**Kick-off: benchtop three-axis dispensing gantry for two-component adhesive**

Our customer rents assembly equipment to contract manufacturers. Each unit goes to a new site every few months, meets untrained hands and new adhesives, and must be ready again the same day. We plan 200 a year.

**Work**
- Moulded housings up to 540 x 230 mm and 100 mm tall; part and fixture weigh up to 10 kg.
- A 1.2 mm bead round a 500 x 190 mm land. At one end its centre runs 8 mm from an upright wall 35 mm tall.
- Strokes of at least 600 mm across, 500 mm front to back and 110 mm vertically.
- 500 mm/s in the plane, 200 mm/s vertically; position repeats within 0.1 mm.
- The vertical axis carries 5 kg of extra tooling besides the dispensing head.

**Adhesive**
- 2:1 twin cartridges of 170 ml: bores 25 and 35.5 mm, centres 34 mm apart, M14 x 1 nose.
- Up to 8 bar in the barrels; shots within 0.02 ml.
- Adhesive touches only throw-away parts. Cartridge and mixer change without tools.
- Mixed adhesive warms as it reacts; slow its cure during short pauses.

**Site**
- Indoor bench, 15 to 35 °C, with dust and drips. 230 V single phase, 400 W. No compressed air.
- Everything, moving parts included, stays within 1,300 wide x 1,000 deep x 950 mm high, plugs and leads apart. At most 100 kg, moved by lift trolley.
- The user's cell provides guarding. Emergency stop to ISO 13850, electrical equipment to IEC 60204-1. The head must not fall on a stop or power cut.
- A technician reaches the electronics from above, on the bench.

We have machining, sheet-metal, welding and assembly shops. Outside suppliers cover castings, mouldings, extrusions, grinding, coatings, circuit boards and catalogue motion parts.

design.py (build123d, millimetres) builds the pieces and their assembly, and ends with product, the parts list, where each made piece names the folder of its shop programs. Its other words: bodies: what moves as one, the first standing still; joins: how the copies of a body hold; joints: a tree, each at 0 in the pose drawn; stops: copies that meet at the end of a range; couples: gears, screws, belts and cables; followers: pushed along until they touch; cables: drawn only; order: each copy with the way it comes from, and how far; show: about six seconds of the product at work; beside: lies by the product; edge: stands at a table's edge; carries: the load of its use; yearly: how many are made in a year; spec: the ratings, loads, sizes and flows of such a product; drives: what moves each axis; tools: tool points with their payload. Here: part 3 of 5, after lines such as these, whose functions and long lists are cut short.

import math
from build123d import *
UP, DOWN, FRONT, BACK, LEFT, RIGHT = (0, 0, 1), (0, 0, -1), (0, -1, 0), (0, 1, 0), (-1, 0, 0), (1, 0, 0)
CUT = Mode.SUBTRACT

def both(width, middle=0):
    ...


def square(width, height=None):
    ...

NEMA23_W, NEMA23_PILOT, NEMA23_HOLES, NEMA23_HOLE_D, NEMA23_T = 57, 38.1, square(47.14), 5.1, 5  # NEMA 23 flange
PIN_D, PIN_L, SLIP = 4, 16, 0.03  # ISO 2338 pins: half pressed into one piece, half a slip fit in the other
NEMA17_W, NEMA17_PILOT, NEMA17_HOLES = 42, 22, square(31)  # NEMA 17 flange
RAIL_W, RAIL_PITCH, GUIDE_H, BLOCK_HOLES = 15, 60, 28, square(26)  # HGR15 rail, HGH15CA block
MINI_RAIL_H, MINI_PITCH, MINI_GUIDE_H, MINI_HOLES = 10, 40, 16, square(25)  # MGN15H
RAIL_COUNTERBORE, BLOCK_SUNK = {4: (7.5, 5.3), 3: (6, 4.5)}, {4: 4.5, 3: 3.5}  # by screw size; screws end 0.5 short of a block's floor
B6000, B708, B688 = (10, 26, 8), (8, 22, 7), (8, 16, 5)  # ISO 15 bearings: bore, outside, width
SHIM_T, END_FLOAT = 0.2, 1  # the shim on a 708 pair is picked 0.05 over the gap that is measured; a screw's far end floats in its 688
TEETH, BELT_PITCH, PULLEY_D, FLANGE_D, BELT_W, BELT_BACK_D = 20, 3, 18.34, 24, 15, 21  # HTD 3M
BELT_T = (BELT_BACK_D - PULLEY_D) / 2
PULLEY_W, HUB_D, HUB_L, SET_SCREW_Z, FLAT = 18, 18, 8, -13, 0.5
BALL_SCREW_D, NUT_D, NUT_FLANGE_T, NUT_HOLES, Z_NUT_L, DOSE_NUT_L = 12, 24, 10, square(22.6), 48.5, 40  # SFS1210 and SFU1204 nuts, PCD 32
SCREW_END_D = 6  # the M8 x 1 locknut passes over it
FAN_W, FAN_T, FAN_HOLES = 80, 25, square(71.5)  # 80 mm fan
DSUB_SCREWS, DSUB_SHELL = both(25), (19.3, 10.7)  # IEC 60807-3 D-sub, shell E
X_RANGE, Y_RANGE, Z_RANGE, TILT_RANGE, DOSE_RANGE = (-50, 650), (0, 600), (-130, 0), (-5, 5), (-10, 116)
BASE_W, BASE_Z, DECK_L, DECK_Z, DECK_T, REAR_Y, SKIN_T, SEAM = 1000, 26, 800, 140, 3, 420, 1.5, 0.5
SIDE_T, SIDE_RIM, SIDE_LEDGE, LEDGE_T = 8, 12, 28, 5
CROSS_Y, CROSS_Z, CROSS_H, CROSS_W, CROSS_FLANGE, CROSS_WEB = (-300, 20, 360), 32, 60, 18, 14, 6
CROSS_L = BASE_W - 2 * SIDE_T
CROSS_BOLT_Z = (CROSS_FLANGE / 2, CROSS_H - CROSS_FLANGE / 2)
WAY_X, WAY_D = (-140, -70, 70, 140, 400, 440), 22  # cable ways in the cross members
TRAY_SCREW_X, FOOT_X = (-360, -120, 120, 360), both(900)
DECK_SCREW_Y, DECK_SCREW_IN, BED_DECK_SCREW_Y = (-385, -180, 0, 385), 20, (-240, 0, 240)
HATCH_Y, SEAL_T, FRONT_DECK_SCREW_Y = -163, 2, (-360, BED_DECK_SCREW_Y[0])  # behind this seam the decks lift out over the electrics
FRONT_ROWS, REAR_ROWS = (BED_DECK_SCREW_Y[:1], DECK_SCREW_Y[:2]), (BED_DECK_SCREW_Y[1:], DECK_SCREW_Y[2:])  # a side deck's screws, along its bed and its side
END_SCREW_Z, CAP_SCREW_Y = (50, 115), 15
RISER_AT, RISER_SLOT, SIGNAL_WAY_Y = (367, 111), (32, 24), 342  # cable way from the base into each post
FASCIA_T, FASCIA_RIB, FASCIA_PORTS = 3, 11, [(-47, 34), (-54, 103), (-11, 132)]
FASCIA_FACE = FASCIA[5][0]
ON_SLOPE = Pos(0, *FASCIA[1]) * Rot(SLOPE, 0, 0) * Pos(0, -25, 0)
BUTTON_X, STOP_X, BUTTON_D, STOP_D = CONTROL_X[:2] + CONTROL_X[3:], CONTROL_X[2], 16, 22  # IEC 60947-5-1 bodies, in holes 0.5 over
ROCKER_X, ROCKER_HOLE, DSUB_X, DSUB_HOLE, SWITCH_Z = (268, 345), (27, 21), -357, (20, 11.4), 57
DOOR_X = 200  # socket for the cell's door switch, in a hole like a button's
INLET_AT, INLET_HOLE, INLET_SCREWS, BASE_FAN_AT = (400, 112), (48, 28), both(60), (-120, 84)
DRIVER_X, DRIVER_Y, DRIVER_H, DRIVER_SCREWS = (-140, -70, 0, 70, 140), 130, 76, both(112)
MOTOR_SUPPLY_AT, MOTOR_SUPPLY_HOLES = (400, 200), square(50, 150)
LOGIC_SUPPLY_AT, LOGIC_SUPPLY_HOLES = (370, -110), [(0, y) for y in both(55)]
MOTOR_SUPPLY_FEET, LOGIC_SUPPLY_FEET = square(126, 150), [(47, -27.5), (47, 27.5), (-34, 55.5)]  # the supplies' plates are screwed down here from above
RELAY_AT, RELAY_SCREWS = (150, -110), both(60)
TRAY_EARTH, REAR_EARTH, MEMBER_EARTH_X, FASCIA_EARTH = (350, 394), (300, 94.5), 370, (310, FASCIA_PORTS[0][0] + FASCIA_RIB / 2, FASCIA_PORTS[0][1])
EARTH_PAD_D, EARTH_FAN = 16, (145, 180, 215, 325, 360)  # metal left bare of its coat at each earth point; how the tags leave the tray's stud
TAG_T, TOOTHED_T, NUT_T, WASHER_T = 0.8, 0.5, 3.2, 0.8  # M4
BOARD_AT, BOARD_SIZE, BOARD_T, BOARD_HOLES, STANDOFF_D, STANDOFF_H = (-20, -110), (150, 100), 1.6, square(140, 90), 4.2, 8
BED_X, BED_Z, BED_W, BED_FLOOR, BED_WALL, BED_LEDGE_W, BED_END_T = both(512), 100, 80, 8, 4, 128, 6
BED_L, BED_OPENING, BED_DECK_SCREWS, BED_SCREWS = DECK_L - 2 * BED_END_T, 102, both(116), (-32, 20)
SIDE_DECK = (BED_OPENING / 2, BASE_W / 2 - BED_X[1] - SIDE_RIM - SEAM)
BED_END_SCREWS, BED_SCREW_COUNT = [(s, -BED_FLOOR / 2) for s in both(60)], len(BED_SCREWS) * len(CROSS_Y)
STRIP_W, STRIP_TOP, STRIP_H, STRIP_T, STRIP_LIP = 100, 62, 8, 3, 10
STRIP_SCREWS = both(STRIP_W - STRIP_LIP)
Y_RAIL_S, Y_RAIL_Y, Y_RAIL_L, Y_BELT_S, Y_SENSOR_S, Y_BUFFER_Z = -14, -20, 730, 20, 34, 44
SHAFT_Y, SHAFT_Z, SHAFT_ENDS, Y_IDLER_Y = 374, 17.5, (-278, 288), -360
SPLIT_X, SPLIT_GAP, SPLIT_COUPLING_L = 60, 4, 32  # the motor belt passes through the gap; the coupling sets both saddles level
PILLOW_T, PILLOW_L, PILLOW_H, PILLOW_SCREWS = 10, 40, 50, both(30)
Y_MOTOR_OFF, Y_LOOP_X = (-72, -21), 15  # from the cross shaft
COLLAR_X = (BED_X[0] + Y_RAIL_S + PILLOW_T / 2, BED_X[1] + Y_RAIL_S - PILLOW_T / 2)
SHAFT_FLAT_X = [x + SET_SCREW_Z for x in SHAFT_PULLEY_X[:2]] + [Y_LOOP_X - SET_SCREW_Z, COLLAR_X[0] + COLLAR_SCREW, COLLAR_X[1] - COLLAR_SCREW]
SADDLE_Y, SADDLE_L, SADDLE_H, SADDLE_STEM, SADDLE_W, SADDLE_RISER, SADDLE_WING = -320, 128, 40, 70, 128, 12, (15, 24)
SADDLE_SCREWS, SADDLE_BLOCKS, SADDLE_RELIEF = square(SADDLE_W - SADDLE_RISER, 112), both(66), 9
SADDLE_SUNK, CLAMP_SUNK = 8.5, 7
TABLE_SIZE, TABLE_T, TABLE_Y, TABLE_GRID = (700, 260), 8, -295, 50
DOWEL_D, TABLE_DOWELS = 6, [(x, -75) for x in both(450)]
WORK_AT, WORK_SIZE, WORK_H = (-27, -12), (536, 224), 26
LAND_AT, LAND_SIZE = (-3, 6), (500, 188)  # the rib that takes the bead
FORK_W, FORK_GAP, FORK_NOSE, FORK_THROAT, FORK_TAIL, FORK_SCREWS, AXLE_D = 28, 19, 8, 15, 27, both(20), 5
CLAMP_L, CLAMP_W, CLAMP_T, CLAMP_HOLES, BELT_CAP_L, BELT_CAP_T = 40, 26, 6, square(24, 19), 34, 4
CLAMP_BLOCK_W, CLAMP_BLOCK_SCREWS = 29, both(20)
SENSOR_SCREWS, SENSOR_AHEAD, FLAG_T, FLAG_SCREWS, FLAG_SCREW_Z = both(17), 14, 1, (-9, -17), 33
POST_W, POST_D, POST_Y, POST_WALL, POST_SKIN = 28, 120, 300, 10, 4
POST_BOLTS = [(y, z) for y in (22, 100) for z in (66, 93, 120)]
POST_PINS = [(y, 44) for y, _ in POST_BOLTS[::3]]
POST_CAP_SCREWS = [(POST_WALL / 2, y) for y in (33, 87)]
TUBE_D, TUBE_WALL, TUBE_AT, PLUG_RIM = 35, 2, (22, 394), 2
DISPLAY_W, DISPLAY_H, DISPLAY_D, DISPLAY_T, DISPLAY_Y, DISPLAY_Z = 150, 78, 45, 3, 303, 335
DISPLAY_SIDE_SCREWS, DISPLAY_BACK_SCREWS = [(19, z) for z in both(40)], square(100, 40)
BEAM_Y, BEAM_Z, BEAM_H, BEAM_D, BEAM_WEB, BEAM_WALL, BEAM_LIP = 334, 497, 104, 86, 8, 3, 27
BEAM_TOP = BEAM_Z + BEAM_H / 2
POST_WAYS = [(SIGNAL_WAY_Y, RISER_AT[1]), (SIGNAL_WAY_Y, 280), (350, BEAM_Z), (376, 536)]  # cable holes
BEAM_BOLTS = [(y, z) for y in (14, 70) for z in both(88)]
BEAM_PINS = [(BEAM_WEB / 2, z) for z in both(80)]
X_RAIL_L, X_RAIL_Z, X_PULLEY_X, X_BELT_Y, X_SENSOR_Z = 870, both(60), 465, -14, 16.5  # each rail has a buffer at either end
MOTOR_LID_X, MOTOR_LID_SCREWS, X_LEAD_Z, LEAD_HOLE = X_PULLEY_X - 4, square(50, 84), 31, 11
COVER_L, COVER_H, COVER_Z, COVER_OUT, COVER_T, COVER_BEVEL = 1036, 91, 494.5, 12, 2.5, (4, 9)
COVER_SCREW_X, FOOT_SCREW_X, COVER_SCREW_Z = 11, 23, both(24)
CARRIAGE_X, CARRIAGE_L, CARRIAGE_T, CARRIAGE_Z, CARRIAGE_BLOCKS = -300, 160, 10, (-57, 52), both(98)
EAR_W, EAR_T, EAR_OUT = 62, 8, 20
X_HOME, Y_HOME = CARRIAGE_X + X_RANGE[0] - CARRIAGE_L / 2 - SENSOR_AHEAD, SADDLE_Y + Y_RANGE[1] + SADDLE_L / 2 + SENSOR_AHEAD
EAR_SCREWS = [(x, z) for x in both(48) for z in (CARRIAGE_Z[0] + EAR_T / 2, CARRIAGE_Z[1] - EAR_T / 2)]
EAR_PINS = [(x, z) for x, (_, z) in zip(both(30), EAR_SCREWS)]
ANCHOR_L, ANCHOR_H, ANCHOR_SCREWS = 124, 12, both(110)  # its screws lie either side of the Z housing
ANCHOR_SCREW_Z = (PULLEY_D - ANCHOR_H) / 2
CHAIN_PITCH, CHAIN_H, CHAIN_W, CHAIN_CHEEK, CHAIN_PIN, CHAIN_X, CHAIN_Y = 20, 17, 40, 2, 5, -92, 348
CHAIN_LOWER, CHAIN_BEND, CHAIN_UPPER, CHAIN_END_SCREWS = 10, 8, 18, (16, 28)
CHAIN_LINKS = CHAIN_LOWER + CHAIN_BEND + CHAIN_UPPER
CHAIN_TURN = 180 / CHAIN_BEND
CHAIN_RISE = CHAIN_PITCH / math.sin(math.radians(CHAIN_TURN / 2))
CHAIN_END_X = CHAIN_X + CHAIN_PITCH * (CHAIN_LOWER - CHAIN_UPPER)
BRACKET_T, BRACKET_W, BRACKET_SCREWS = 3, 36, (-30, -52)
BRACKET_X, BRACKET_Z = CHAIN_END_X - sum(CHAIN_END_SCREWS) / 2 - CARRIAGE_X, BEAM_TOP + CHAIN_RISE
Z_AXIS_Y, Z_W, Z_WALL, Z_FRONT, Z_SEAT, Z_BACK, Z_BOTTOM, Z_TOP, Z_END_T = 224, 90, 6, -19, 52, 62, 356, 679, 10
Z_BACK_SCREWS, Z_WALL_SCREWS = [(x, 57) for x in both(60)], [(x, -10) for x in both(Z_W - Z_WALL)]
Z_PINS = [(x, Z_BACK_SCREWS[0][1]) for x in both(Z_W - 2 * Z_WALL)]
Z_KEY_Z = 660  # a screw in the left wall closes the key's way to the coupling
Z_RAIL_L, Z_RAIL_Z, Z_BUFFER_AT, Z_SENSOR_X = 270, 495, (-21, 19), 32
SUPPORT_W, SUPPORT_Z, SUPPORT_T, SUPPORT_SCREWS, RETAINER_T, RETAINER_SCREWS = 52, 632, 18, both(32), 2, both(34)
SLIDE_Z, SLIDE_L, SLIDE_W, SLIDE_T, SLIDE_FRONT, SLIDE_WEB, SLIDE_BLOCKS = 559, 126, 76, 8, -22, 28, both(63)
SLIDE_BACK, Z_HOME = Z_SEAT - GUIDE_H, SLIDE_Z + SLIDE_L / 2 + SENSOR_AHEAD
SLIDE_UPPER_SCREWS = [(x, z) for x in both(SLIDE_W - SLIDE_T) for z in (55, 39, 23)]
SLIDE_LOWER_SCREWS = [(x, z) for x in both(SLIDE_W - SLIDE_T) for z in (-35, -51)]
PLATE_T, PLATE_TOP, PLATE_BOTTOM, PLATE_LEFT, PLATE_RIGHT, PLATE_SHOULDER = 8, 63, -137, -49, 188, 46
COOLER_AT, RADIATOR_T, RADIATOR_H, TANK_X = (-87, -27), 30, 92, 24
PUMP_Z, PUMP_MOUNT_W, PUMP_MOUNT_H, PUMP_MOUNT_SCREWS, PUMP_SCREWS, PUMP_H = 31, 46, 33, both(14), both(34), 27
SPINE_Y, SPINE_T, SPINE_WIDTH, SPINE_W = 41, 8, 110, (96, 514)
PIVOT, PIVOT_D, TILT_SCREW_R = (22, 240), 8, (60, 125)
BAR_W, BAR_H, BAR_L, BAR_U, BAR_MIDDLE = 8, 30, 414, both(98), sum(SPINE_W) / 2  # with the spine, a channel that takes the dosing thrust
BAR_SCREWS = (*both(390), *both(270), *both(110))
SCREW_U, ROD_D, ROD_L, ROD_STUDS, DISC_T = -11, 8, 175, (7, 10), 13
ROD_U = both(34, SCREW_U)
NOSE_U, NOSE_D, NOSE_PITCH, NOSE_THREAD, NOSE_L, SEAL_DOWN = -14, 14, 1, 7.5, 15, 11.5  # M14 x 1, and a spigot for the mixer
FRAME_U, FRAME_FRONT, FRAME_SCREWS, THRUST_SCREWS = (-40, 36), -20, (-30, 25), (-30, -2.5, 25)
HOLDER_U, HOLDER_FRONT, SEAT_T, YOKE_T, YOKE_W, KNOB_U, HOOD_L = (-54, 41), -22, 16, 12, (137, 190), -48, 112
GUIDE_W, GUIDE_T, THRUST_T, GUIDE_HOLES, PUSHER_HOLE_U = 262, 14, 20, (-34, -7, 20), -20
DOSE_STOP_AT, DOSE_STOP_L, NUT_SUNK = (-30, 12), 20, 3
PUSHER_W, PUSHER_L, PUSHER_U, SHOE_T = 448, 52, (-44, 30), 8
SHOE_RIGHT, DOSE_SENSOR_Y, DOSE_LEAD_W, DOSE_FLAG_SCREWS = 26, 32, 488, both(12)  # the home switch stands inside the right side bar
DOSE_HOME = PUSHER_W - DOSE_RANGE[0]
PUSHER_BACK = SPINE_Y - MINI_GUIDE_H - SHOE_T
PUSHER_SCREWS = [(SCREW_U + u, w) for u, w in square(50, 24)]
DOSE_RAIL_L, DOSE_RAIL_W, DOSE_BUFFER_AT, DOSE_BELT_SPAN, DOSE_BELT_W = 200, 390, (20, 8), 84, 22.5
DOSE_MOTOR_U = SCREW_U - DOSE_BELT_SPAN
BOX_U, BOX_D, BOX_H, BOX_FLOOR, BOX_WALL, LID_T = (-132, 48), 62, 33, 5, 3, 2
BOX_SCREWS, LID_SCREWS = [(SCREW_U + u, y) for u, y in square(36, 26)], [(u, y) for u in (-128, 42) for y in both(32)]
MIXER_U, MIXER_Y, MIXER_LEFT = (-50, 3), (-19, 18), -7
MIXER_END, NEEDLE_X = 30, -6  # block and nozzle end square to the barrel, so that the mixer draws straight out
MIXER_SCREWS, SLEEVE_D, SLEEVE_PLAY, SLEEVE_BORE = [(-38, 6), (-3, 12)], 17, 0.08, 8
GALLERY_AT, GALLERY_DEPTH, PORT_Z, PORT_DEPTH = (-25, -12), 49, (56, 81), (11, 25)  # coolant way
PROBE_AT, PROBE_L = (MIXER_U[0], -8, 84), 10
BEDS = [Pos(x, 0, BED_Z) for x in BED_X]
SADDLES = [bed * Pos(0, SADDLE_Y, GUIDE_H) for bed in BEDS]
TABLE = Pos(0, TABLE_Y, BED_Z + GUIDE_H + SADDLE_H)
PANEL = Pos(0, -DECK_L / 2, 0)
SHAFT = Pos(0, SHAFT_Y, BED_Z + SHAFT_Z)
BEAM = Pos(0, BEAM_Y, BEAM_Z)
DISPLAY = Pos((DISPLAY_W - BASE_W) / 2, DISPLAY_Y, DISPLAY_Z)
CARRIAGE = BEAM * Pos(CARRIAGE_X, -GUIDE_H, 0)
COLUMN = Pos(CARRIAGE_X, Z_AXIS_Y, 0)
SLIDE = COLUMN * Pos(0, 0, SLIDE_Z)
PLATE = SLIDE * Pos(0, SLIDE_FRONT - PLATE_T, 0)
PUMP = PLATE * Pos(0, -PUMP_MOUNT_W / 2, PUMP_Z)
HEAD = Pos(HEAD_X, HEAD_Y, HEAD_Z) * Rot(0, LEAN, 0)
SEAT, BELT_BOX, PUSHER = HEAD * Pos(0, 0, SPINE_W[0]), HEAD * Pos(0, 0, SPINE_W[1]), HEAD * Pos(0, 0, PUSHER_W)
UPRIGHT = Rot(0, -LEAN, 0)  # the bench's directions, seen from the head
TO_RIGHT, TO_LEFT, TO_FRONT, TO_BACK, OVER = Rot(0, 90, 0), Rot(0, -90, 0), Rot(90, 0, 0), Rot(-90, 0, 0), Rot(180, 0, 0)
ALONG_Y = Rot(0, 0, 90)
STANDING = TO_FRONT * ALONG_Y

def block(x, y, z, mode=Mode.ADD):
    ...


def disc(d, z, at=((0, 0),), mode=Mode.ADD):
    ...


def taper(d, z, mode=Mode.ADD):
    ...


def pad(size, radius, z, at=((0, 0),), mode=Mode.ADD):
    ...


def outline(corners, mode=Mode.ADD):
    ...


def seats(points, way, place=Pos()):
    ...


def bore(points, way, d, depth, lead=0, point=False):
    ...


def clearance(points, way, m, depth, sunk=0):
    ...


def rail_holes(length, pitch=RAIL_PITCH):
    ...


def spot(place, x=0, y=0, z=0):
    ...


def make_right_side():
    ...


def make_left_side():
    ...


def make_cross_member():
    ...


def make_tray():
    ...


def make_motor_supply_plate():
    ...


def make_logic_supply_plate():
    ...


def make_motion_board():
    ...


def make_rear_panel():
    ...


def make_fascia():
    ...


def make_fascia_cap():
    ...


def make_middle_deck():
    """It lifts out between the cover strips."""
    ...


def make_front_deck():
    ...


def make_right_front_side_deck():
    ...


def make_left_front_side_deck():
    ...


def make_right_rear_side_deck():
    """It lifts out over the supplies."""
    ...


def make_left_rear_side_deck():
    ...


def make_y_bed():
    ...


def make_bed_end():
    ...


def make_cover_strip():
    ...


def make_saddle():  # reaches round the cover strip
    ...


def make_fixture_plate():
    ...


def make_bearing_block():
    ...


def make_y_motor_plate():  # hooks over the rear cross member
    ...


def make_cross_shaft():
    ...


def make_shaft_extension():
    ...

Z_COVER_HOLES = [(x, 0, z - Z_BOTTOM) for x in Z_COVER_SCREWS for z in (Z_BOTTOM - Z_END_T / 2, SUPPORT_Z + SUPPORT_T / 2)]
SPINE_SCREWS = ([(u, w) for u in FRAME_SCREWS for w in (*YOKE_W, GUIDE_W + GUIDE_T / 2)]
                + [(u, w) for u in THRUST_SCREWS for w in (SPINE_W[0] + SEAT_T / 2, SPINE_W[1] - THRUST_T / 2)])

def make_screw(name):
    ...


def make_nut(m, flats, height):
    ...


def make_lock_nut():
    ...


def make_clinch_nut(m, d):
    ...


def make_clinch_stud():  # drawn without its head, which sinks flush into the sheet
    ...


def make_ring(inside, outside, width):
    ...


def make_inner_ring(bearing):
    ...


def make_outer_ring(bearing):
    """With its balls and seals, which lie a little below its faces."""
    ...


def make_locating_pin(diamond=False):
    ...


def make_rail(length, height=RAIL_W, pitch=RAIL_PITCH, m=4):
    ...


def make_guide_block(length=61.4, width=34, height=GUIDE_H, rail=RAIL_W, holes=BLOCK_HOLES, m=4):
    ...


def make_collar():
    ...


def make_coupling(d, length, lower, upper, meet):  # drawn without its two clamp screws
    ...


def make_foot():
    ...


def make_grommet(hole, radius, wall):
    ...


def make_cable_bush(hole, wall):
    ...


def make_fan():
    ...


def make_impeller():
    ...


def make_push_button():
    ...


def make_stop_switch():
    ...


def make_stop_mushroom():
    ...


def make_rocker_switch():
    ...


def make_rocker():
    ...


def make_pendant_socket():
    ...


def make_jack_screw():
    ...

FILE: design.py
def make_pendant_plug():
    screws = [(x, 0) for x in DSUB_SCREWS]
    with BuildPart() as plug:
        with BuildSketch(Plane.XZ):
            outline([(-17, 0), (17, 0), (17, 20), (8, 30), (5, 44), (-5, 44), (-8, 30), (-17, 20)])
        extrude(amount=7.5, both=True)
        fillet(plug.edges().filter_by(Axis.Y), 2)
        disc(6.5, (20, 42), screws)
        disc(3, (-3.5, 0), screws)
        pad((17.5, 9.1), 3, (-5, 0))
        pad((16.5, 8.1), 2.5, (-5, 0), mode=CUT)
    return plug.part


PENDANT_SIZE, PENDANT_H = (215, 105), 21


def make_pendant():
    with BuildPart() as pendant:
        pad(PENDANT_SIZE, 12, (0, PENDANT_H))
        pad((110, PENDANT_SIZE[1] + 12), 16, (0, PENDANT_H), [(55, 0)])
        fillet(pendant.edges().group_by(Axis.Z)[-1], 3)
    return pendant.part


def make_pendant_keys():
    with BuildPart() as keys:
        pad((100, 88), 4, (0, 0.5))
        with GridLocations(16, 17, 6, 5):
            block(both(12), both(13), (0, 1.5))
    return keys.part


def make_screen(size):
    with BuildPart() as screen:
        pad(size, 1, (0, 0.6))
    return screen.part


def make_display():
    """Its bezel toward +z."""
    with BuildPart() as display:
        pad((DISPLAY_W - 1, DISPLAY_H), 2, (0.3, 5))
        pad((DISPLAY_W - 26, DISPLAY_H - 16), 1, (3.5, 5), mode=CUT)
        pad((DISPLAY_W - 52, DISPLAY_H - 26), 1, (2, 5), mode=CUT)
        block(both(DISPLAY_W - 12), both(DISPLAY_H - 10), (DISPLAY_T - DISPLAY_D, 1))
        bore([(x, y, DISPLAY_T - DISPLAY_D) for x, y in DISPLAY_BACK_SCREWS], DOWN, 3, 7)
    return display.part


def make_mains_inlet():
    with BuildPart() as inlet:
        pad((70, 34), 4, (0, 3))
        pad((INLET_HOLE[0] - 0.4, INLET_HOLE[1] - 0.4), 2, (-36, 0))
        pad((24, 16), 3, (-12, 3), [(-8, 0)], CUT)
        pad((10, 22), 1, (3, 4.5), [(15, 0)])  # fuse drawer
        for x, y in ((-15, -2), (-8, 2), (-1, -2)):  # IEC 60320 C14
            block(both(2, x), both(4, y), (-12, 0))
        clearance([(x, 0) for x in INLET_SCREWS], DOWN, 3, 3)
    return inlet.part


def make_supply(width, length, holes, m):
    """Its terminals along the +y end."""
    with BuildPart() as supply:
        block(both(width), both(length), (0, 30))
        block(both(width - 6), (length / 2 - 14, length / 2), (16, 30), CUT)
        with Locations((0, length / 2 - 7)), GridLocations(9.5, 0, int(width // 12), 1):
            block(both(1.2), both(14), (16, 22))
        with GridLocations(8, 0, int(width // 10), 1):
            block(both(3), both(length / 2), (29, 30), CUT)
        bore(holes, DOWN, m, 6)
    return supply.part


def make_driver():
    with BuildPart() as driver:
        block(both(34), both(118), (0, 3))
        block(both(34), both(102), (0, DRIVER_H))
        with Locations((-14, 0)), GridLocations(0, 8, 1, 12):
            block(both(6), both(5), (6, DRIVER_H), CUT)
        clearance([(0, y) for y in DRIVER_SCREWS], DOWN, 4, 3)
    return driver.part


def make_driver_plugs():
    with BuildPart() as plugs:
        block(both(14), both(90), (0, 12))
        disc(3.4, (9, 12), [(0, 5.08 * k) for k in (*range(-8, -2), *range(3, 9))], CUT)
    return plugs.part


def make_relay():
    with BuildPart() as relay:
        block(both(34), both(68), (0, 3))
        block(both(34), both(50), (0, 48))
        clearance([(0, y) for y in RELAY_SCREWS], DOWN, 4, 3)
    return relay.part


def make_deck_seal(length):  # drawn as squeezed between the decks
    with BuildPart() as seal:
        block(both(length), (-SEAL_T, 0), (-DECK_T, 0))
    return seal.part


def make_door_socket():
    with BuildPart() as socket:
        disc(20, (0, 2))
        disc(BUTTON_D, (-14, 0))
        disc(13, (-20, 0))
        disc(12, (-6, 2), mode=CUT)
        disc(1.6, (-6.5, 0), square(5))
    return socket.part


def make_earth_tag():
    with BuildPart() as tag:
        disc(9, (0, TAG_T))
        block((0, 16), both(5), (0, TAG_T))
        block((9, 16), both(5), (0, 4.5))
        disc(4.3, (0, TAG_T), mode=CUT)
    return tag.part


def make_workpiece():
    """The moulded housing that gets the bead."""
    (length, width), window, hub = WORK_SIZE, [(-118, 2)], [(118, 6)]
    with BuildPart() as work:
        pad(WORK_SIZE, 18, (0, WORK_H))
        fillet(work.edges().group_by(Axis.Z)[0], 6)
        pad((length - 10, width - 10), 13, (3, WORK_H), mode=CUT)
        for grown, mode in ((4, Mode.ADD), (-4, CUT)):
            pad([side + grown for side in LAND_SIZE], 2, (3, WORK_H), [LAND_AT], mode)
        with GridLocations(0, 36, 1, 5):
            block(both(length - 8), both(2), (3, WORK_H - 5))
        with Locations((112, 0)), GridLocations(27, 0, 11, 1):
            block(both(2), both(width - 8), (3, WORK_H - 7))
        disc(142, (3, WORK_H + 3), window)
        disc(134, (0, WORK_H + 3), window, CUT)
        with Locations(*hub):
            disc(150, (3, 12))
            taper((150, 60), (12, WORK_H))
            taper((146, 56), (9, WORK_H - 3), CUT)
            disc(146, (0, 9), mode=CUT)
            disc(52, (WORK_H - 3, WORK_H + 4))
            disc(46, (WORK_H - 1, WORK_H + 4), mode=CUT)
            disc(11, (WORK_H - 4, WORK_H + 10), [(0, y) for y in both(76)])
        disc(22, (3, WORK_H), [(-24, y) for y in both(104)])
        block(both(length - 32, 8), (width / 2 - 4, width / 2), (WORK_H - 2, 44))
        for x in (-208, -110, -18, 75, 165):
            block(both(20, x), both(10, width / 2), (31, 40), CUT)
        for y in (-60, 70):
            block(both(5, 2.5 - length / 2), both(14, y), (WORK_H - 2, 52))
        disc(DOWEL_D + 0.2, (0, 12), [(x - WORK_AT[0], y - WORK_AT[1]) for x, y in TABLE_DOWELS], CUT)
    return work.part


def make_workpiece_trim():
    with BuildPart() as trim:
        with BuildSketch(Plane.YZ):
            outline([(0, 0), (4, 0), (16, 9), (16, 11), (12, 11)])
        extrude(amount=WORK_SIZE[0] / 2 - 8, both=True)
    return trim.part


# ---- Where the copies stand
SIDES = [Pos(x, 0, 0) for x in both(BASE_W)]
POSTS = [side * Pos(0, POST_Y, 0) for side in SIDES]
OUTWARD = ((-1, LEFT, RIGHT), (1, RIGHT, LEFT))  # side, outward, inward
TRAY, REAR = Pos(0, 0, CROSS_Z), Pos(0, REAR_Y, 0)
DRIVERS = [TRAY * Pos(x, DRIVER_Y) for x in DRIVER_X]
BOARD = TRAY * Pos(*BOARD_AT, STANDOFF_H - SKIN_T)
BASE_FAN = REAR * Pos(BASE_FAN_AT[0], -SKIN_T, BASE_FAN_AT[1]) * TO_FRONT
INLET = REAR * Pos(INLET_AT[0], 0, INLET_AT[1]) * TO_BACK
BUTTONS, STOP = [PANEL * ON_SLOPE * Pos(x, 0) for x in BUTTON_X], PANEL * ON_SLOPE * Pos(STOP_X, 0)
*ROCKERS, DSUB, DOOR = [PANEL * Pos(x, FASCIA_FACE, SWITCH_Z) * TO_FRONT for x in (*ROCKER_X, DSUB_X, DOOR_X)]
PENDANT = Pos(74, -431, 0) * Rot(0, 0, 20)
BED_ENDS = [bed * Pos(0, y, 0) for y in both(BED_L + BED_END_T) for bed in BEDS]
PILLOWS = [bed * Pos(Y_RAIL_S, SHAFT_Y, 0) for bed in BEDS]
SHAFT_BEARINGS = [SHAFT * Pos(x, 0, 0) * way for x, way in zip((*COLLAR_X, -PILLOW_T / 2), (TO_LEFT, TO_RIGHT, TO_RIGHT))]
FLAT_UP = TO_RIGHT * Rot(0, 0, 180)
Y_MOTOR, X_MOTOR = SHAFT * Pos(-PILLOW_T / 2, *Y_MOTOR_OFF), BEAM * Pos(X_PULLEY_X, BEAM_WEB, 0) * TO_FRONT
Z_MOTOR, DOSE_MOTOR = COLUMN * Pos(0, 0, Z_TOP + Z_END_T) * OVER, BELT_BOX * Pos(DOSE_MOTOR_U, 0, 0)
XY_MOTOR_L, Z_MOTOR_L, PUMP_MOTOR_L = 76, 86, 28
PUMP_MOTOR = PUMP * Pos(0, 0, PUMP_MOUNT_H) * Rot(0, 180, 0)
MOTOR_PULLEYS = [SHAFT * Pos(Y_LOOP_X, *Y_MOTOR_OFF) * FLAT_UP, BEAM * Pos(X_PULLEY_X, X_BELT_Y, 0) * TO_FRONT,
                 DOSE_MOTOR * Pos(0, 0, DOSE_BELT_W) * ALONG_Y, BELT_BOX * Pos(SCREW_U, 0, DOSE_BELT_W) * ALONG_Y]
Y_MOTOR_WASHERS = [Y_MOTOR * TO_RIGHT * Pos(x, y, PILLOW_T) for x, y in NEMA23_HOLES]
FORKS = [bed * Pos(Y_BELT_S, Y_IDLER_Y, SHAFT_Z) * ALONG_Y for bed in BEDS] + [BEAM * Pos(-X_PULLEY_X, X_BELT_Y, 0)]
TENSIONER_NUTS = ([bed * Pos(Y_BELT_S, -BED_L / 2, SHAFT_Z + FORK_SCREWS[1]) * TO_BACK for bed in BEDS]
                  + [BEAM * Pos(-BASE_W / 2, X_BELT_Y, z) * TO_RIGHT for z in FORK_SCREWS])
ANCHOR = BEAM * Pos(CARRIAGE_X, X_BELT_Y, PULLEY_D / 2)
CLAMPS = [saddle * Pos(Y_BELT_S, 0, -BELT_T) * ALONG_Y for saddle in SADDLES]
Y_TRACK, X_TRACK = BEDS[0] * Pos(Y_SENSOR_S, Y_HOME, 0) * Rot(0, 0, -90), BEAM * Pos(X_HOME, 0, X_SENSOR_Z) * TO_FRONT
HOME_SWITCHES = [Y_TRACK, X_TRACK, COLUMN * Pos(Z_SENSOR_X, Z_SEAT, Z_HOME) * TO_FRONT * Rot(0, 0, -90)]
FLAGS = [at * Pos(SENSOR_AHEAD + away, 0, 0) for at, away in zip(HOME_SWITCHES, (Y_RANGE[1], -X_RANGE[0], 0))]
Y_RAILS, X_RAILS = [bed * Pos(Y_RAIL_S, Y_RAIL_Y, 0) * ALONG_Y for bed in BEDS], [BEAM * Pos(0, 0, z) * TO_FRONT for z in X_RAIL_Z]
Z_RAIL, DOSE_RAIL = COLUMN * Pos(0, Z_SEAT, Z_RAIL_Z) * STANDING, HEAD * Pos(SCREW_U, SPINE_Y, DOSE_RAIL_W) * STANDING
BUFFER_POSTS = [side * BEAM * Pos(0, -GUIDE_H, z) * way for z in X_RAIL_Z for side, way in zip(SIDES, (TO_RIGHT, TO_LEFT))]
DOSE_STOP = HEAD * Pos(*DOSE_STOP_AT, GUIDE_W + GUIDE_T)
BUFFERS = [*[bed * Pos(Y_RAIL_S, -BED_L / 2, Y_BUFFER_Z) * TO_BACK for bed in BEDS],
           *[pillow * Pos(0, -PILLOW_L / 2, Y_BUFFER_Z) * TO_FRONT for pillow in PILLOWS],
           *[CARRIAGE * Pos(x, -CARRIAGE_T / 2, z) * way for z in X_RAIL_Z for x, way in zip(both(CARRIAGE_L), (TO_LEFT, TO_RIGHT))],
           COLUMN * Pos(*Z_BUFFER_AT, Z_BOTTOM), COLUMN * Pos(*Z_BUFFER_AT, SUPPORT_Z) * OVER, BELT_BOX * Pos(*DOSE_BUFFER_AT, -THRUST_T) * OVER,
           DOSE_STOP * Pos(0, 0, DOSE_STOP_L)]
BRACKET = COLUMN * Pos(BRACKET_X, Z_BACK, BRACKET_Z)
CHAIN_ENDS = [Pos(CHAIN_X, CHAIN_Y, BEAM_TOP + CHAIN_H / 2), Pos(CHAIN_END_X, CHAIN_Y, BRACKET_Z + CHAIN_H / 2)]
THRUST_FACES = [COLUMN * Pos(0, 0, SUPPORT_Z + SUPPORT_T), BELT_BOX * Pos(SCREW_U, 0, 0) * ALONG_Y]
SHIMS = [face * Pos(0, 0, -SHIM_T) for face in THRUST_FACES]
THRUST_BEARINGS = [shim * Pos(0, 0, -k * B708[2]) for shim in SHIMS for k in (2, 1)]
END_BEARINGS = [COLUMN * Pos(0, 0, Z_BOTTOM - B688[2]), HEAD * Pos(SCREW_U, 0, GUIDE_W + GUIDE_T - B688[2])]
Z_NUT, DOSE_NUT = SLIDE * Pos(0, 0, -SLIDE_WEB / 2), PUSHER * Pos(SCREW_U, 0, PUSHER_L / 2 - NUT_SUNK) * OVER
RADIATOR = PLATE * Pos(COOLER_AT[0], 0, COOLER_AT[1]) * TO_FRONT
HEAD_FAN, TANK = RADIATOR * Pos(0, 0, RADIATOR_T), RADIATOR * Pos(TANK_X, RADIATOR_H / 2, RADIATOR_T / 2) * TO_BACK
SPINE = HEAD * Pos(0, SPINE_Y, 0)
TILT_WASHERS = [SPINE * Pos(PIVOT[0], 0, PIVOT[1] + r) * TO_FRONT for r in TILT_SCREW_R]
RODS = [PUSHER * Pos(u, 0, -PUSHER_L / 2 - ROD_L) for u in ROD_U]
PISTONS = [rod * Pos(0, 0, -DISC_T) for rod in RODS]
DOSE_SWITCH, DOSE_FLAG = HEAD * Pos(BAR_U[1] - BAR_W / 2, DOSE_SENSOR_Y, DOSE_HOME) * TO_LEFT, PUSHER * Pos(SHOE_RIGHT, PUSHER_BACK, 0)
NOZZLE, TIP = HEAD * Pos(NOSE_U, 0, MIXER_END), spot(HEAD * UPRIGHT, NEEDLE_X)
PORTS = [HEAD * UPRIGHT * Pos(MIXER_LEFT, GALLERY_AT[1], z) * TO_LEFT for z in PORT_Z]
BARBS = [*[PUMP * Pos(x, -10, -PUMP_H - 10) * OVER for x in both(16)], *[port * Pos(0, 0, 5) for port in PORTS],
         TANK * Pos(-8, -14, 22) * TO_FRONT, RADIATOR * Pos(-22, RADIATOR_H / 2 + 6, RADIATOR_T - 8) * TO_LEFT * Rot(0, 0, 180)]
HOSE_TIE = Pos(-417, 116, 508) * Rot(0, -25, 180)
PROBE = HEAD * Pos(*PROBE_AT) * TO_LEFT
KNOBS = [HEAD * Pos(KNOB_U, HOLDER_FRONT - SKIN_T - DECK_T, w) * TO_FRONT for w in YOKE_W]
WORK = TABLE * Pos(*WORK_AT, TABLE_T)
EARTHS = [TRAY * Pos(*TRAY_EARTH), REAR * Pos(REAR_EARTH[0], -SKIN_T, REAR_EARTH[1]) * TO_FRONT,
          TRAY * Pos(MEMBER_EARTH_X, CROSS_Y[2], CROSS_H) * Rot(0, 0, 180), PANEL * Pos(*FASCIA_EARTH) * TO_BACK]
EARTH_TOPS = [earth * Pos(0, 0, TOOTHED_T + TAG_T) for earth in EARTHS]
EARTH_TAGS = [earth * Pos(0, 0, TOOTHED_T) for earth in EARTHS] + [EARTH_TOPS[0] * Pos(0, 0, NUT_T + k * TAG_T) * Rot(0, 0, turn) for k, turn in enumerate(EARTH_FAN)]
EARTH_STAR = EARTH_TOPS[0] * Pos(0, 0, NUT_T + len(EARTH_FAN) * TAG_T)
DRIVER_FEET = [driver * Pos(0, y) for driver in DRIVERS for y in DRIVER_SCREWS] + [TRAY * Pos(*RELAY_AT) * Pos(0, y) for y in RELAY_SCREWS]
SUPPLY_FEET = [TRAY * Pos(*at) * Pos(x, y) for at, feet in ((MOTOR_SUPPLY_AT, MOTOR_SUPPLY_FEET), (LOGIC_SUPPLY_AT, LOGIC_SUPPLY_FEET)) for x, y in feet]
CLINCH_NUTS = ([foot * Pos(0, 0, -SKIN_T) * OVER for foot in DRIVER_FEET] + [CHAIN_ENDS[1] * Pos(-x, 0, -CHAIN_H / 2 - BRACKET_T) * OVER for x in CHAIN_END_SCREWS]
               + [foot * Pos(0, 0, -SKIN_T) * OVER for foot in SUPPLY_FEET])
WAY_BUSHES = [TRAY * Pos(x, y - CROSS_WEB / 2, CROSS_H / 2) * TO_FRONT for y in CROSS_Y[:2] for x in WAY_X]
CABLE_BUSHES = [BEAM * Pos(X_HOME, 0, X_LEAD_Z) * TO_FRONT, SIDES[0] * Pos(SIDE_T, *POST_WAYS[0]) * TO_RIGHT,
                *[SIDES[0] * Pos(0, *way) * TO_RIGHT for way in POST_WAYS[1:3]], SIDES[1] * Pos(0, *POST_WAYS[3]) * TO_LEFT,
                HEAD * Pos(BAR_U[1] + BAR_W / 2, DOSE_SENSOR_Y, DOSE_LEAD_W) * TO_RIGHT]
RISERS = [side * Pos(0, *RISER_AT) * way * Pos(0, 0, -POST_WALL) for side, way in zip(SIDES, (TO_RIGHT, TO_LEFT))]


def chain_angles(steps=0):
    """Each link's rise in degrees, with the carriage so many chain pitches to the right."""
    bend = [CHAIN_TURN * (k + 0.5) for k in range(CHAIN_BEND)]
    if steps % 2:
        bend = [CHAIN_TURN * k for k in range(1, CHAIN_BEND)]
        rest = math.degrees(math.asin((CHAIN_RISE / CHAIN_PITCH - sum(math.sin(math.radians(a)) for a in bend)) / 2))
        bend = [rest, *bend, 180 - rest]
    return ([0] * (CHAIN_LOWER + steps // 2) + bend + [180] * CHAIN_LINKS)[:CHAIN_LINKS]


def chain_places():
    places, pin = [], CHAIN_ENDS[0].position
    for angle in chain_angles():
        places.append(Pos(pin) * Rot(0, -angle, 0))
        pin = spot(places[-1], CHAIN_PITCH)
    return places


LINKS = chain_places()


def on(places, points, way=UP):
    """Screw seats at these points of each place."""
    return [seat for place in (places if isinstance(places, list) else [places]) for seat in seats(points, way, place)]


def on_both_sides(x, points, inward=False):
    return [seat for side, out, back in OUTWARD for seat in seats([(side * x, y, z) for y, z in points], back if inward else out)]


def on_rail(places, length, height=RAIL_W, pitch=RAIL_PITCH, m=4):
    return on(places, [(x, 0, height - RAIL_COUNTERBORE[m][1]) for x in rail_holes(length, pitch)])


def on_flange(motor):
    return on(motor * Pos(0, 0, -NEMA23_T), NEMA23_HOLES, DOWN)


def on_switch(k):
    return on(HOME_SWITCHES[k], [(x, 0, 3) for x in SENSOR_SCREWS])


def on_flag(k):
    return on(FLAGS[k], [(-FLAG_T, y, FLAG_SCREW_Z) for y in FLAG_SCREWS], LEFT)


def on_hub(k, shaft=8, length=4):
    return on(MOTOR_PULLEYS[k], [(shaft / 2 - FLAT + length, 0, SET_SCREW_Z)], RIGHT)


def half_in(places):
    return [place * Pos(0, 0, -PIN_L / 2) for place in places]


POST_DOWELS = half_in(on_both_sides(BASE_W / 2, [(POST_Y + y, z) for y, z in POST_PINS]))
DOWELS = half_in(on_both_sides(BASE_W / 2, [(BEAM_Y + y, BEAM_Z + z) for y, z in BEAM_PINS]) + on(CARRIAGE, [(x, -EAR_OUT, z) for x, z in EAR_PINS], FRONT)
                 + on([COLUMN * Pos(0, 0, z) for z in (Z_BOTTOM, Z_TOP)], Z_PINS))


# What each set of screws holds: its body, the screw, and the seats. Set screws, the ball screws' locknuts, the push rods and all
# screws on motors and moving bodies go in with medium threadlocker, the gallery plug with thread sealant; no join says so
FASTENINGS = {
    "tray": ("frame", "Button screw M4x10", on(TRAY, [(x, y, -SKIN_T) for x in TRAY_SCREW_X for y in CROSS_Y], DOWN)),
    "motor supply": ("frame", "Button screw M4x6", on(TRAY * Pos(*MOTOR_SUPPLY_AT), MOTOR_SUPPLY_HOLES, DOWN)),
    "logic supply": ("frame", "Button screw M3x6", on(TRAY * Pos(*LOGIC_SUPPLY_AT), LOGIC_SUPPLY_HOLES, DOWN)),
    "supply plates": ("frame", "Button screw M4x6", on(SUPPLY_FEET, [(0, 0, SKIN_T)])),
    "frame earth": ("frame", "Button screw M4x8", EARTH_TOPS[2:3]),
    "fascia earth": ("frame", "Button screw M4x8", EARTH_TOPS[3:]),
    "drivers": ("frame", "Cap screw M4x8", on(DRIVER_FEET, [(0, 0, 3)])),
    "board": ("frame", "Button screw M3x6", on(BOARD * Pos(0, 0, BOARD_T), BOARD_HOLES)),
    "y rails": ("frame", "Cap screw M4x16", on_rail(Y_RAILS, Y_RAIL_L)),
    "bearing blocks": ("frame", "Flat screw M4x16", on(PILLOWS, [(0, y, -BED_FLOOR) for y in PILLOW_SCREWS], DOWN)),
    "beds": ("frame", "Flat screw M5x16", on(BEDS, [(s, y) for s in BED_SCREWS for y in CROSS_Y])),
    "y switch": ("frame", "Button screw M3x8", on_switch(0)),
    "y motor": ("frame", "Cap screw M4x20", on_flange(Y_MOTOR * TO_RIGHT)),
    "y motor plate": ("frame", "Cap screw M5x30", on(TRAY, [(0, CROSS_Y[2] + CROSS_W / 2, z) for z in CROSS_BOLT_Z], BACK)),
    "y motor pulley": ("y rotor", "Set screw M4x4", on_hub(0)),
    "cross shaft": ("cross shaft", "Set screw M4x4", on(SHAFT, [(x, 0, HUB_D / 2 - FLAT) for x in SHAFT_FLAT_X])),
    "bed ends": ("frame", "Button screw M4x16", [seat for y, way in zip(both(DECK_L), (FRONT, BACK)) for seat in on(BEDS, [(s, y, z) for s, z in BED_END_SCREWS], way)]),
    "y tensioners": ("frame", "Cap screw M4x25", on(BEDS, [(Y_BELT_S, -DECK_L / 2, SHAFT_Z + z) for z in FORK_SCREWS], FRONT)),
    "saddles": ("table", "Cap screw M4x20", on(SADDLES, [(Y_RAIL_S + s, at + y, SADDLE_WING[1] - SADDLE_SUNK) for at in SADDLE_BLOCKS for s, y in BLOCK_HOLES])),
    "y clamps": ("table", "Cap screw M3x12", on(CLAMPS, [(x, y, BELT_T + SADDLE_RELIEF - BLOCK_SUNK[3]) for x, y in CLAMP_HOLES])),
    "clamp blocks": ("table", "Cap screw M4x16", on(SADDLES, [(Y_BELT_S, y, SADDLE_WING[1] - CLAMP_SUNK) for y in CLAMP_BLOCK_SCREWS])),
    "y flag": ("table", "Button screw M3x6", on_flag(0)),
    "sides": ("frame", "Flat screw M8x25", on_both_sides(BASE_W / 2, [(y, CROSS_Z + z) for y in CROSS_Y for z in CROSS_BOLT_Z])),
    "x rails": ("frame", "Cap screw M4x16", on_rail(X_RAILS, X_RAIL_L)),
    "x motor pulley": ("x rotor", "Set screw M4x4", on_hub(1)),
    "x motor": ("frame", "Cap screw M4x12", on_flange(X_MOTOR)),
    "motor lid": ("frame", "Button screw M3x6", on(BEAM, [(MOTOR_LID_X + x, BEAM_D + LID_T, z) for x, z in MOTOR_LID_SCREWS], BACK)),
    "x switch": ("frame", "Button screw M3x8", on_switch(1)),
    "beam": ("frame", "Cap screw M6x25", on_both_sides(BASE_W / 2 + POST_WALL, [(BEAM_Y + y, BEAM_Z + z) for y, z in BEAM_BOLTS] + [(POST_Y + TUBE_AT[0], TUBE_AT[1])])),
    "posts": ("frame", "Cap screw M6x18", on_both_sides(CROSS_L / 2, [(POST_Y + y, z) for y, z in POST_BOLTS], inward=True)),
    "post caps": ("frame", "Button screw M3x8", seats([(side * (BASE_W / 2 + x), POST_Y + y, BEAM_TOP + LID_T) for side in (-1, 1) for x, y in POST_CAP_SCREWS], UP)),
    "x tensioner": ("frame", "Cap screw M4x25", on(BEAM, [(-BASE_W / 2 - POST_WALL, X_BELT_Y, z) for z in FORK_SCREWS], LEFT)),
    "x clamp": ("carriage", "Button screw M3x12", on(ANCHOR * Pos(0, 0, BELT_T + BELT_CAP_T), CLAMP_HOLES)),
    "anchor": ("carriage", "Cap screw M4x12", on(CARRIAGE, [(x, BLOCK_SUNK[4] - CARRIAGE_T, ANCHOR_SCREW_Z) for x in ANCHOR_SCREWS], FRONT)),
    "x flag": ("carriage", "Button screw M3x6", on_flag(1)),
    "carriage": ("carriage", "Cap screw M4x10", on(CARRIAGE, [(at + x, BLOCK_SUNK[4] - CARRIAGE_T, rail + z) for at in CARRIAGE_BLOCKS for rail in X_RAIL_Z for x, z in BLOCK_HOLES], FRONT)),
    "cover feet": ("frame", "Button screw M3x20", seats([(x, POST_Y - COVER_OUT, COVER_Z + z) for x in both(BASE_W + 2 * FOOT_SCREW_X) for z in COVER_SCREW_Z], FRONT)),
    "x cover": ("frame", "Button screw M3x20", seats([(x, POST_Y - COVER_OUT, COVER_Z + z) for x in both(BASE_W + 2 * COVER_SCREW_X) for z in COVER_SCREW_Z], FRONT)),
    "display case": ("frame", "Button screw M4x10", on(DISPLAY, [(DISPLAY_T - DISPLAY_W / 2, y, z) for y, z in DISPLAY_SIDE_SCREWS], RIGHT)),
    "display": ("frame", "Button screw M3x8", on(DISPLAY, [(x, DISPLAY_D, z) for x, z in DISPLAY_BACK_SCREWS], BACK)),
    "z rail": ("carriage", "Cap screw M4x16", on_rail(Z_RAIL, Z_RAIL_L)),
    "z switch": ("carriage", "Button screw M3x8", on_switch(2)),
    "screw support": ("carriage", "Flat screw M5x20", on(COLUMN, [(x, Z_BACK, SUPPORT_Z + SUPPORT_T / 2) for x in SUPPORT_SCREWS], BACK)),
    "retainer": ("carriage", "Button screw M3x8", on(THRUST_FACES[0], [(x, 0, RETAINER_T) for x in RETAINER_SCREWS])),
    "chain bracket": ("carriage", "Button screw M4x10", on(BRACKET, [(0, BRACKET_T, z) for z in BRACKET_SCREWS], BACK)),
    "z housing": ("carriage", "Cap screw M4x20", on(COLUMN, [(x, Z_SEAT, BEAM_Z + z) for x, z in EAR_SCREWS], FRONT)),
    "z flag": ("slide", "Button screw M3x6", on_flag(2)),

    "z slide": ("slide", "Cap screw M4x8", on(SLIDE, [(x, SLIDE_BACK - SLIDE_T + BLOCK_SUNK[4], at + z) for at in SLIDE_BLOCKS for x, z in BLOCK_HOLES], FRONT)),
    "z nut": ("slide", "Button screw M4x16", on(Z_NUT * Pos(0, 0, -NUT_FLANGE_T), NUT_HOLES, DOWN)),
    "z foot": ("carriage", "Cap screw M4x20", on(COLUMN * Pos(0, 0, Z_BOTTOM - Z_END_T), Z_BACK_SCREWS, DOWN)),
    "z foot walls": ("carriage", "Cap screw M3x16", on(COLUMN * Pos(0, 0, Z_BOTTOM - Z_END_T), Z_WALL_SCREWS, DOWN)),
    "z motor": ("carriage", "Cap screw M4x12", on_flange(Z_MOTOR)),
    "z top": ("carriage", "Cap screw M4x20", on(COLUMN * Pos(0, 0, Z_TOP + Z_END_T), Z_BACK_SCREWS)),
    "z top walls": ("carriage", "Cap screw M3x16", on(COLUMN * Pos(0, 0, Z_TOP + Z_END_T), Z_WALL_SCREWS)),
    "z key way": ("carriage", "Cap screw M4x8", on(COLUMN, [(-Z_W / 2, 0, Z_KEY_Z)], LEFT)),
    "z cover": ("carriage", "Button screw M3x8", on(COLUMN * Pos(0, Z_FRONT, Z_BOTTOM), Z_COVER_HOLES, FRONT)),
    "pump motor": ("slide", "Cap screw M3x30", on(PUMP * Pos(0, 0, 7), NEMA17_HOLES, DOWN)),
    "pump head": ("slide", "Cap screw M3x30", on(PUMP, [(x, 0, 4 - PUMP_H) for x in PUMP_SCREWS], DOWN)),
    "pump mount": ("slide", "Flat screw M4x16", on(PLATE, [(x, PLATE_T, PUMP_Z + PUMP_MOUNT_H / 2) for x in PUMP_MOUNT_SCREWS], BACK)),
    "radiator": ("slide", "Button screw M4x16", on(RADIATOR * Pos(0, 0, -PLATE_T), FAN_HOLES, DOWN)),
    "head fan": ("slide", "Cap screw M4x35", on(HEAD_FAN * Pos(0, 0, FAN_T + 1.6), FAN_HOLES)),
    "head plate": ("slide", "Cap screw M4x16", on(PLATE, [(x, 0, z) for x, z in SLIDE_UPPER_SCREWS], FRONT)),
    "head plate low": ("slide", "Flat screw M4x16", on(PLATE, [(x, 0, z) for x, z in SLIDE_LOWER_SCREWS], FRONT)),
    "tilt": ("slide", "Cap screw M6x16", on(TILT_WASHERS, [(0, 0, 1.6)])),
    "dose rail": ("head", "Cap screw M3x12", on_rail(DOSE_RAIL, DOSE_RAIL_L, MINI_RAIL_H, MINI_PITCH, 3)),
    "dose switch": ("head", "Cap screw M3x16", on(DOSE_SWITCH, [(x, 0, -BAR_W) for x in SENSOR_SCREWS], DOWN)),
    "dose flag": ("pusher", "Button screw M3x6", on(DOSE_FLAG, [(FLAG_T, SHOE_T / 2, w) for w in DOSE_FLAG_SCREWS], RIGHT)),
    "side bars": ("head", "Flat screw M4x16", on(SPINE, [(u, SPINE_T, BAR_MIDDLE + w) for u in BAR_U for w in BAR_SCREWS], BACK)),
    "spine": ("head", "Flat screw M5x20", on(SPINE, [(u, SPINE_T, w) for u, w in SPINE_SCREWS], BACK)),
    "shoe": ("pusher", "Cap screw M3x8", on(PUSHER, [(SCREW_U + u, PUSHER_BACK + BLOCK_SUNK[3], w) for u, w in MINI_HOLES], FRONT)),
    "dose nut": ("pusher", "Button screw M4x16", on(DOSE_NUT * Pos(0, 0, -NUT_FLANGE_T), NUT_HOLES, DOWN)),
    "pusher": ("pusher", "Cap screw M4x30", on(PUSHER, [(u, FRAME_FRONT + 14, w) for u, w in PUSHER_SCREWS], FRONT)),
    "belt box": ("head", "Cap screw M4x16", on(BELT_BOX * Pos(0, 0, BOX_FLOOR), BOX_SCREWS)),
    "dose motor": ("head", "Cap screw M4x10", on(DOSE_MOTOR * Pos(0, 0, BOX_FLOOR), NEMA23_HOLES)),
    "dose motor pulley": ("dose output", "Set screw M4x4", on_hub(2)),
    "dose screw pulley": ("dose screw", "Set screw M4x6", on_hub(3, SCREW_END_D, 6)),
    "belt box lid": ("head", "Button screw M3x8", on(BELT_BOX * Pos(0, 0, BOX_H + LID_T), LID_SCREWS)),
    "gallery": ("head", "Set screw M6x6", on(SEAT, [(*GALLERY_AT, -0.3)])),
    "mixing block": ("head", "Cap screw M4x16", on(SEAT * Pos(0, 0, SEAT_T - 8), MIXER_SCREWS)),
    "chain foot": ("frame", "Flat screw M4x10", on(CHAIN_ENDS[0], [(-x, 0, 3 - CHAIN_H / 2) for x in CHAIN_END_SCREWS])),
    "chain head": ("carriage", "Flat screw M4x10", on(CHAIN_ENDS[1], [(-x, 0, 3 - CHAIN_H / 2) for x in CHAIN_END_SCREWS])),
    "base fan": ("frame", "Cap screw M4x35", on(BASE_FAN * Pos(0, 0, -SKIN_T), FAN_HOLES, DOWN)),
    "inlet": ("frame", "Button screw M3x6", on(INLET, [(x, 0, 3) for x in INLET_SCREWS])),
    "rear panel": ("frame", "Button screw M4x10", on(REAR, [(x, 0, z) for x in both(BASE_W - SIDE_T) for z in END_SCREW_Z], BACK)),
    "fascia": ("frame", "Button screw M4x10", on_both_sides(BASE_W / 2 + DECK_T, [(y - DECK_L / 2, z) for y, z in FASCIA_PORTS + [(CAP_SCREW_Y, z) for z in END_SCREW_Z]])),
    "fixture plate": ("table", "Flat screw M5x16", on(SADDLES, [(s, y, SADDLE_H + TABLE_T) for s, y in SADDLE_SCREWS])),
    "front deck": ("frame", "Flat screw M3x8", seats([(x - s, y, DECK_Z) for x, s in zip(BED_X, BED_DECK_SCREWS) for y in FRONT_DECK_SCREW_Y], UP)),
    "middle deck": ("frame", "Flat screw M3x8", seats([(x - s, y, DECK_Z) for x, s in zip(BED_X, BED_DECK_SCREWS) for y in BED_DECK_SCREW_Y[1:]], UP)),
    **{f"{part} side decks": ("frame", "Flat screw M3x8", seats([(x + s, y, DECK_Z) for x, s in zip(BED_X, BED_DECK_SCREWS) for y in bed_rows]
                                                                + [(x, y, DECK_Z) for x in both(BASE_W - 2 * DECK_SCREW_IN) for y in side_rows], UP))
       for part, (bed_rows, side_rows) in (("front", FRONT_ROWS), ("rear", REAR_ROWS))},
    "strips": ("frame", "Cap screw M3x12", [seat for y, way in zip(both(DECK_L), (FRONT, BACK)) for seat in on(BEDS, [(s, y, STRIP_TOP - STRIP_H / 2) for s in STRIP_SCREWS], way)]),
}


def copies(piece, places):
    return [place * piece for place in places]


def screws(name):
    return copies(make_screw(name), [seat for _, screw, places in FASTENINGS.values() if screw == name for seat in places])


if __name__ == "__main__":
    assembly = Compound(children=[
        SIDES[0] * make_left_side(),  # Left side-1
        SIDES[1] * make_right_side(),  # Right side-1
        *copies(make_cross_member(), [TRAY * Pos(0, y, 0) for y in CROSS_Y]),  # Cross member
        TRAY * make_tray(),  # Tray-1
        *copies(make_foot(), [TRAY * Pos(x, y, -SKIN_T) for x in FOOT_X for y in CROSS_Y[::2]]),  # Foot
        REAR * make_rear_panel(),  # Rear panel-1
        PANEL * make_fascia(),  # Fascia-1
        *copies(make_fascia_cap(), [PANEL * Pos(x, 0, 0) for x in both(BASE_W + DECK_T)]),  # Fascia cap
        Pos(0, 0, DECK_Z) * make_middle_deck(),  # Middle deck-1
        Pos(0, 0, DECK_Z) * make_front_deck(),  # Front deck-1
        Pos(BED_X[0], 0, DECK_Z) * make_left_front_side_deck(),  # Left front side deck-1
        Pos(BED_X[1], 0, DECK_Z) * make_right_front_side_deck(),  # Right front side deck-1
        Pos(BED_X[0], 0, DECK_Z) * make_left_rear_side_deck(),  # Left rear side deck-1
        Pos(BED_X[1], 0, DECK_Z) * make_right_rear_side_deck(),  # Right rear side deck-1
        Pos(0, HATCH_Y, DECK_Z) * make_deck_seal(2 * BED_X[1] - BED_OPENING),  # Deck seal-1
        *copies(make_deck_seal(SIDE_DECK[1] - SIDE_DECK[0]), [Pos(x, HATCH_Y, DECK_Z) for x in both(2 * BED_X[1] + sum(SIDE_DECK))]),  # Side deck seal
        TRAY * Pos(*MOTOR_SUPPLY_AT) * make_motor_supply_plate(),  # Motor supply plate-1
        TRAY * Pos(*LOGIC_SUPPLY_AT) * make_logic_supply_plate(),  # Logic supply plate-1
        TRAY * Pos(*MOTOR_SUPPLY_AT, SKIN_T) * Rot(0, 0, 180) * make_supply(115, 215, MOTOR_SUPPLY_HOLES, 4),  # Motor supply-1
        TRAY * Pos(*LOGIC_SUPPLY_AT, SKIN_T) * make_supply(82, 99, LOGIC_SUPPLY_HOLES, 3),  # Logic supply-1
        DRIVERS[0] * make_driver(),  # Dose driver-1
        DRIVERS[0] * Pos(0, 0, DRIVER_H) * make_driver_plugs(),  # Dose driver plugs-1
        *copies(make_driver(), DRIVERS[1:]),  # Driver
        *copies(make_driver_plugs(), [driver * Pos(0, 0, DRIVER_H) for driver in DRIVERS[1:]]),  # Driver plugs
        TRAY * Pos(*RELAY_AT) * make_relay(),  # Stop relay-1
        *copies(make_clinch_stud(), [earth * Pos(0, 0, -SKIN_T) for earth in EARTHS[:2]]),  # Earth stud
        *copies(make_earth_tag(), EARTH_TAGS),  # Earth tag
        *copies(make_ring(4.3, 8, TOOTHED_T), EARTHS + [EARTH_STAR]),  # Toothed washer
        *copies(make_ring(4.3, 9, WASHER_T), Y_MOTOR_WASHERS),  # Washer M4
        *copies(make_nut(4, 7, NUT_T), EARTH_TOPS[:2] + [EARTH_STAR * Pos(0, 0, TOOTHED_T)] + TENSIONER_NUTS + [at * Pos(0, 0, WASHER_T) for at in Y_MOTOR_WASHERS]),  # Nut M4
        *copies(make_lock_nut(), [BASE_FAN * Pos(x, y, FAN_T) for x, y in FAN_HOLES]),  # Fan nut
        *copies(make_clinch_nut(4, 7.9), CLINCH_NUTS),  # Clinch nut M4
        *copies(make_clinch_nut(3, 6.3), [INLET * Pos(x, 0, -SKIN_T) * OVER for x in INLET_SCREWS]),  # Clinch nut M3
        *copies(make_cable_bush(WAY_D, CROSS_WEB), WAY_BUSHES),  # Way bush
        *copies(make_grommet(RISER_SLOT[::-1], 8, POST_WALL + SIDE_T), RISERS),  # Riser grommet
        *copies(make_ring(3, STANDOFF_D, STANDOFF_H), [BOARD * Pos(x, y, -STANDOFF_H) for x, y in BOARD_HOLES]),  # Standoff
        BOARD * make_motion_board(),  # Motion board-1
        INLET * make_mains_inlet(),  # Mains inlet-1
        *copies(make_fan(), [BASE_FAN, HEAD_FAN]),  # Fan
        *copies(make_impeller(), [BASE_FAN, HEAD_FAN]),  # Impeller
        *copies(make_push_button(), BUTTONS[:2]),  # Push button
        BUTTONS[2] * make_push_button(),  # Start button-1
        *copies(make_nut(BUTTON_D, 19, 3), [button * Pos(0, 0, -FASCIA_T) * OVER for button in BUTTONS + [DOOR]]),  # Button nut
        DOOR * make_door_socket(),  # Door socket-1
        STOP * make_stop_switch(),  # Stop switch-1
        STOP * make_stop_mushroom(),  # Stop mushroom-1
        STOP * Pos(0, 0, -FASCIA_T) * OVER * make_nut(STOP_D, 26, 4),  # Stop nut-1
        *copies(make_rocker_switch(), ROCKERS),  # Rocker switch
        ROCKERS[0] * make_rocker(),  # Green rocker-1
        ROCKERS[1] * make_rocker(),  # Red rocker-1
        DSUB * make_pendant_socket(),  # Pendant socket-1
        *copies(make_jack_screw(), [DSUB * Pos(x, 0, 1) for x in DSUB_SCREWS]),  # Jack screw
        DSUB * Pos(0, 0, 6.5) * make_pendant_plug(),  # Pendant plug-1
        PENDANT * make_pendant(),  # Pendant-1
        PENDANT * Pos(-48, 0, PENDANT_H) * make_pendant_keys(),  # Pendant keys-1
        PENDANT * Pos(58, 0, PENDANT_H) * make_screen((70, 88)),  # Pendant screen-1
        *copies(make_y_bed(), BEDS),  # Y bed
        *copies(make_bed_end(), BED_ENDS),  # Bed end
        *copies(make_cover_strip(), [bed * Pos(0, 0, STRIP_TOP) for bed in BEDS]),  # Cover strip
        *copies(make_rail(Y_RAIL_L), Y_RAILS),  # Y rail
        *copies(make_guide_block(), [saddle * Pos(Y_RAIL_S, y, -GUIDE_H) * ALONG_Y for saddle in SADDLES for y in SADDLE_BLOCKS]),  # Y block
        *copies(make_saddle(), SADDLES),  # Saddle
        TABLE * make_fixture_plate(),  # Fixture plate-1
        TABLE * Pos(*TABLE_DOWELS[0]) * make_locating_pin(),  # Table dowel-1
        TABLE * Pos(*TABLE_DOWELS[1]) * make_locating_pin(diamond=True),  # Diamond pin-1
        WORK * make_workpiece(),  # Workpiece-1
        WORK * Pos(0, 1 - WORK_SIZE[1] / 2, WORK_H) * make_workpiece_trim(),  # Workpiece trim-1
        *copies(make_bearing_block(), [pillow * Rot(0, 0, turn) for pillow, turn in zip(PILLOWS, (0, 180))]),  # Bearing block
        SHAFT * make_y_motor_plate(),  # Y motor plate-1
        SHAFT * make_cross_shaft(),  # Cross shaft-1
        SHAFT * make_shaft_extension(),  # Shaft extension-1
        SHAFT * Pos(SPLIT_X - SPLIT_COUPLING_L / 2, 0, 0) * TO_RIGHT * make_coupling(25, SPLIT_COUPLING_L, B6000[0], B6000[0], SPLIT_COUPLING_L / 2),  # Y coupling-1
        *copies(make_outer_ring(B6000), SHAFT_BEARINGS),  # Shaft bearing outer
        *copies(make_inner_ring(B6000), SHAFT_BEARINGS),  # Shaft bearing inner
        *copies(make_collar(), [SHAFT * Pos(x, 0, 0) * way for x, way in zip(COLLAR_X, (FLAT_UP, TO_LEFT))]),  # Collar
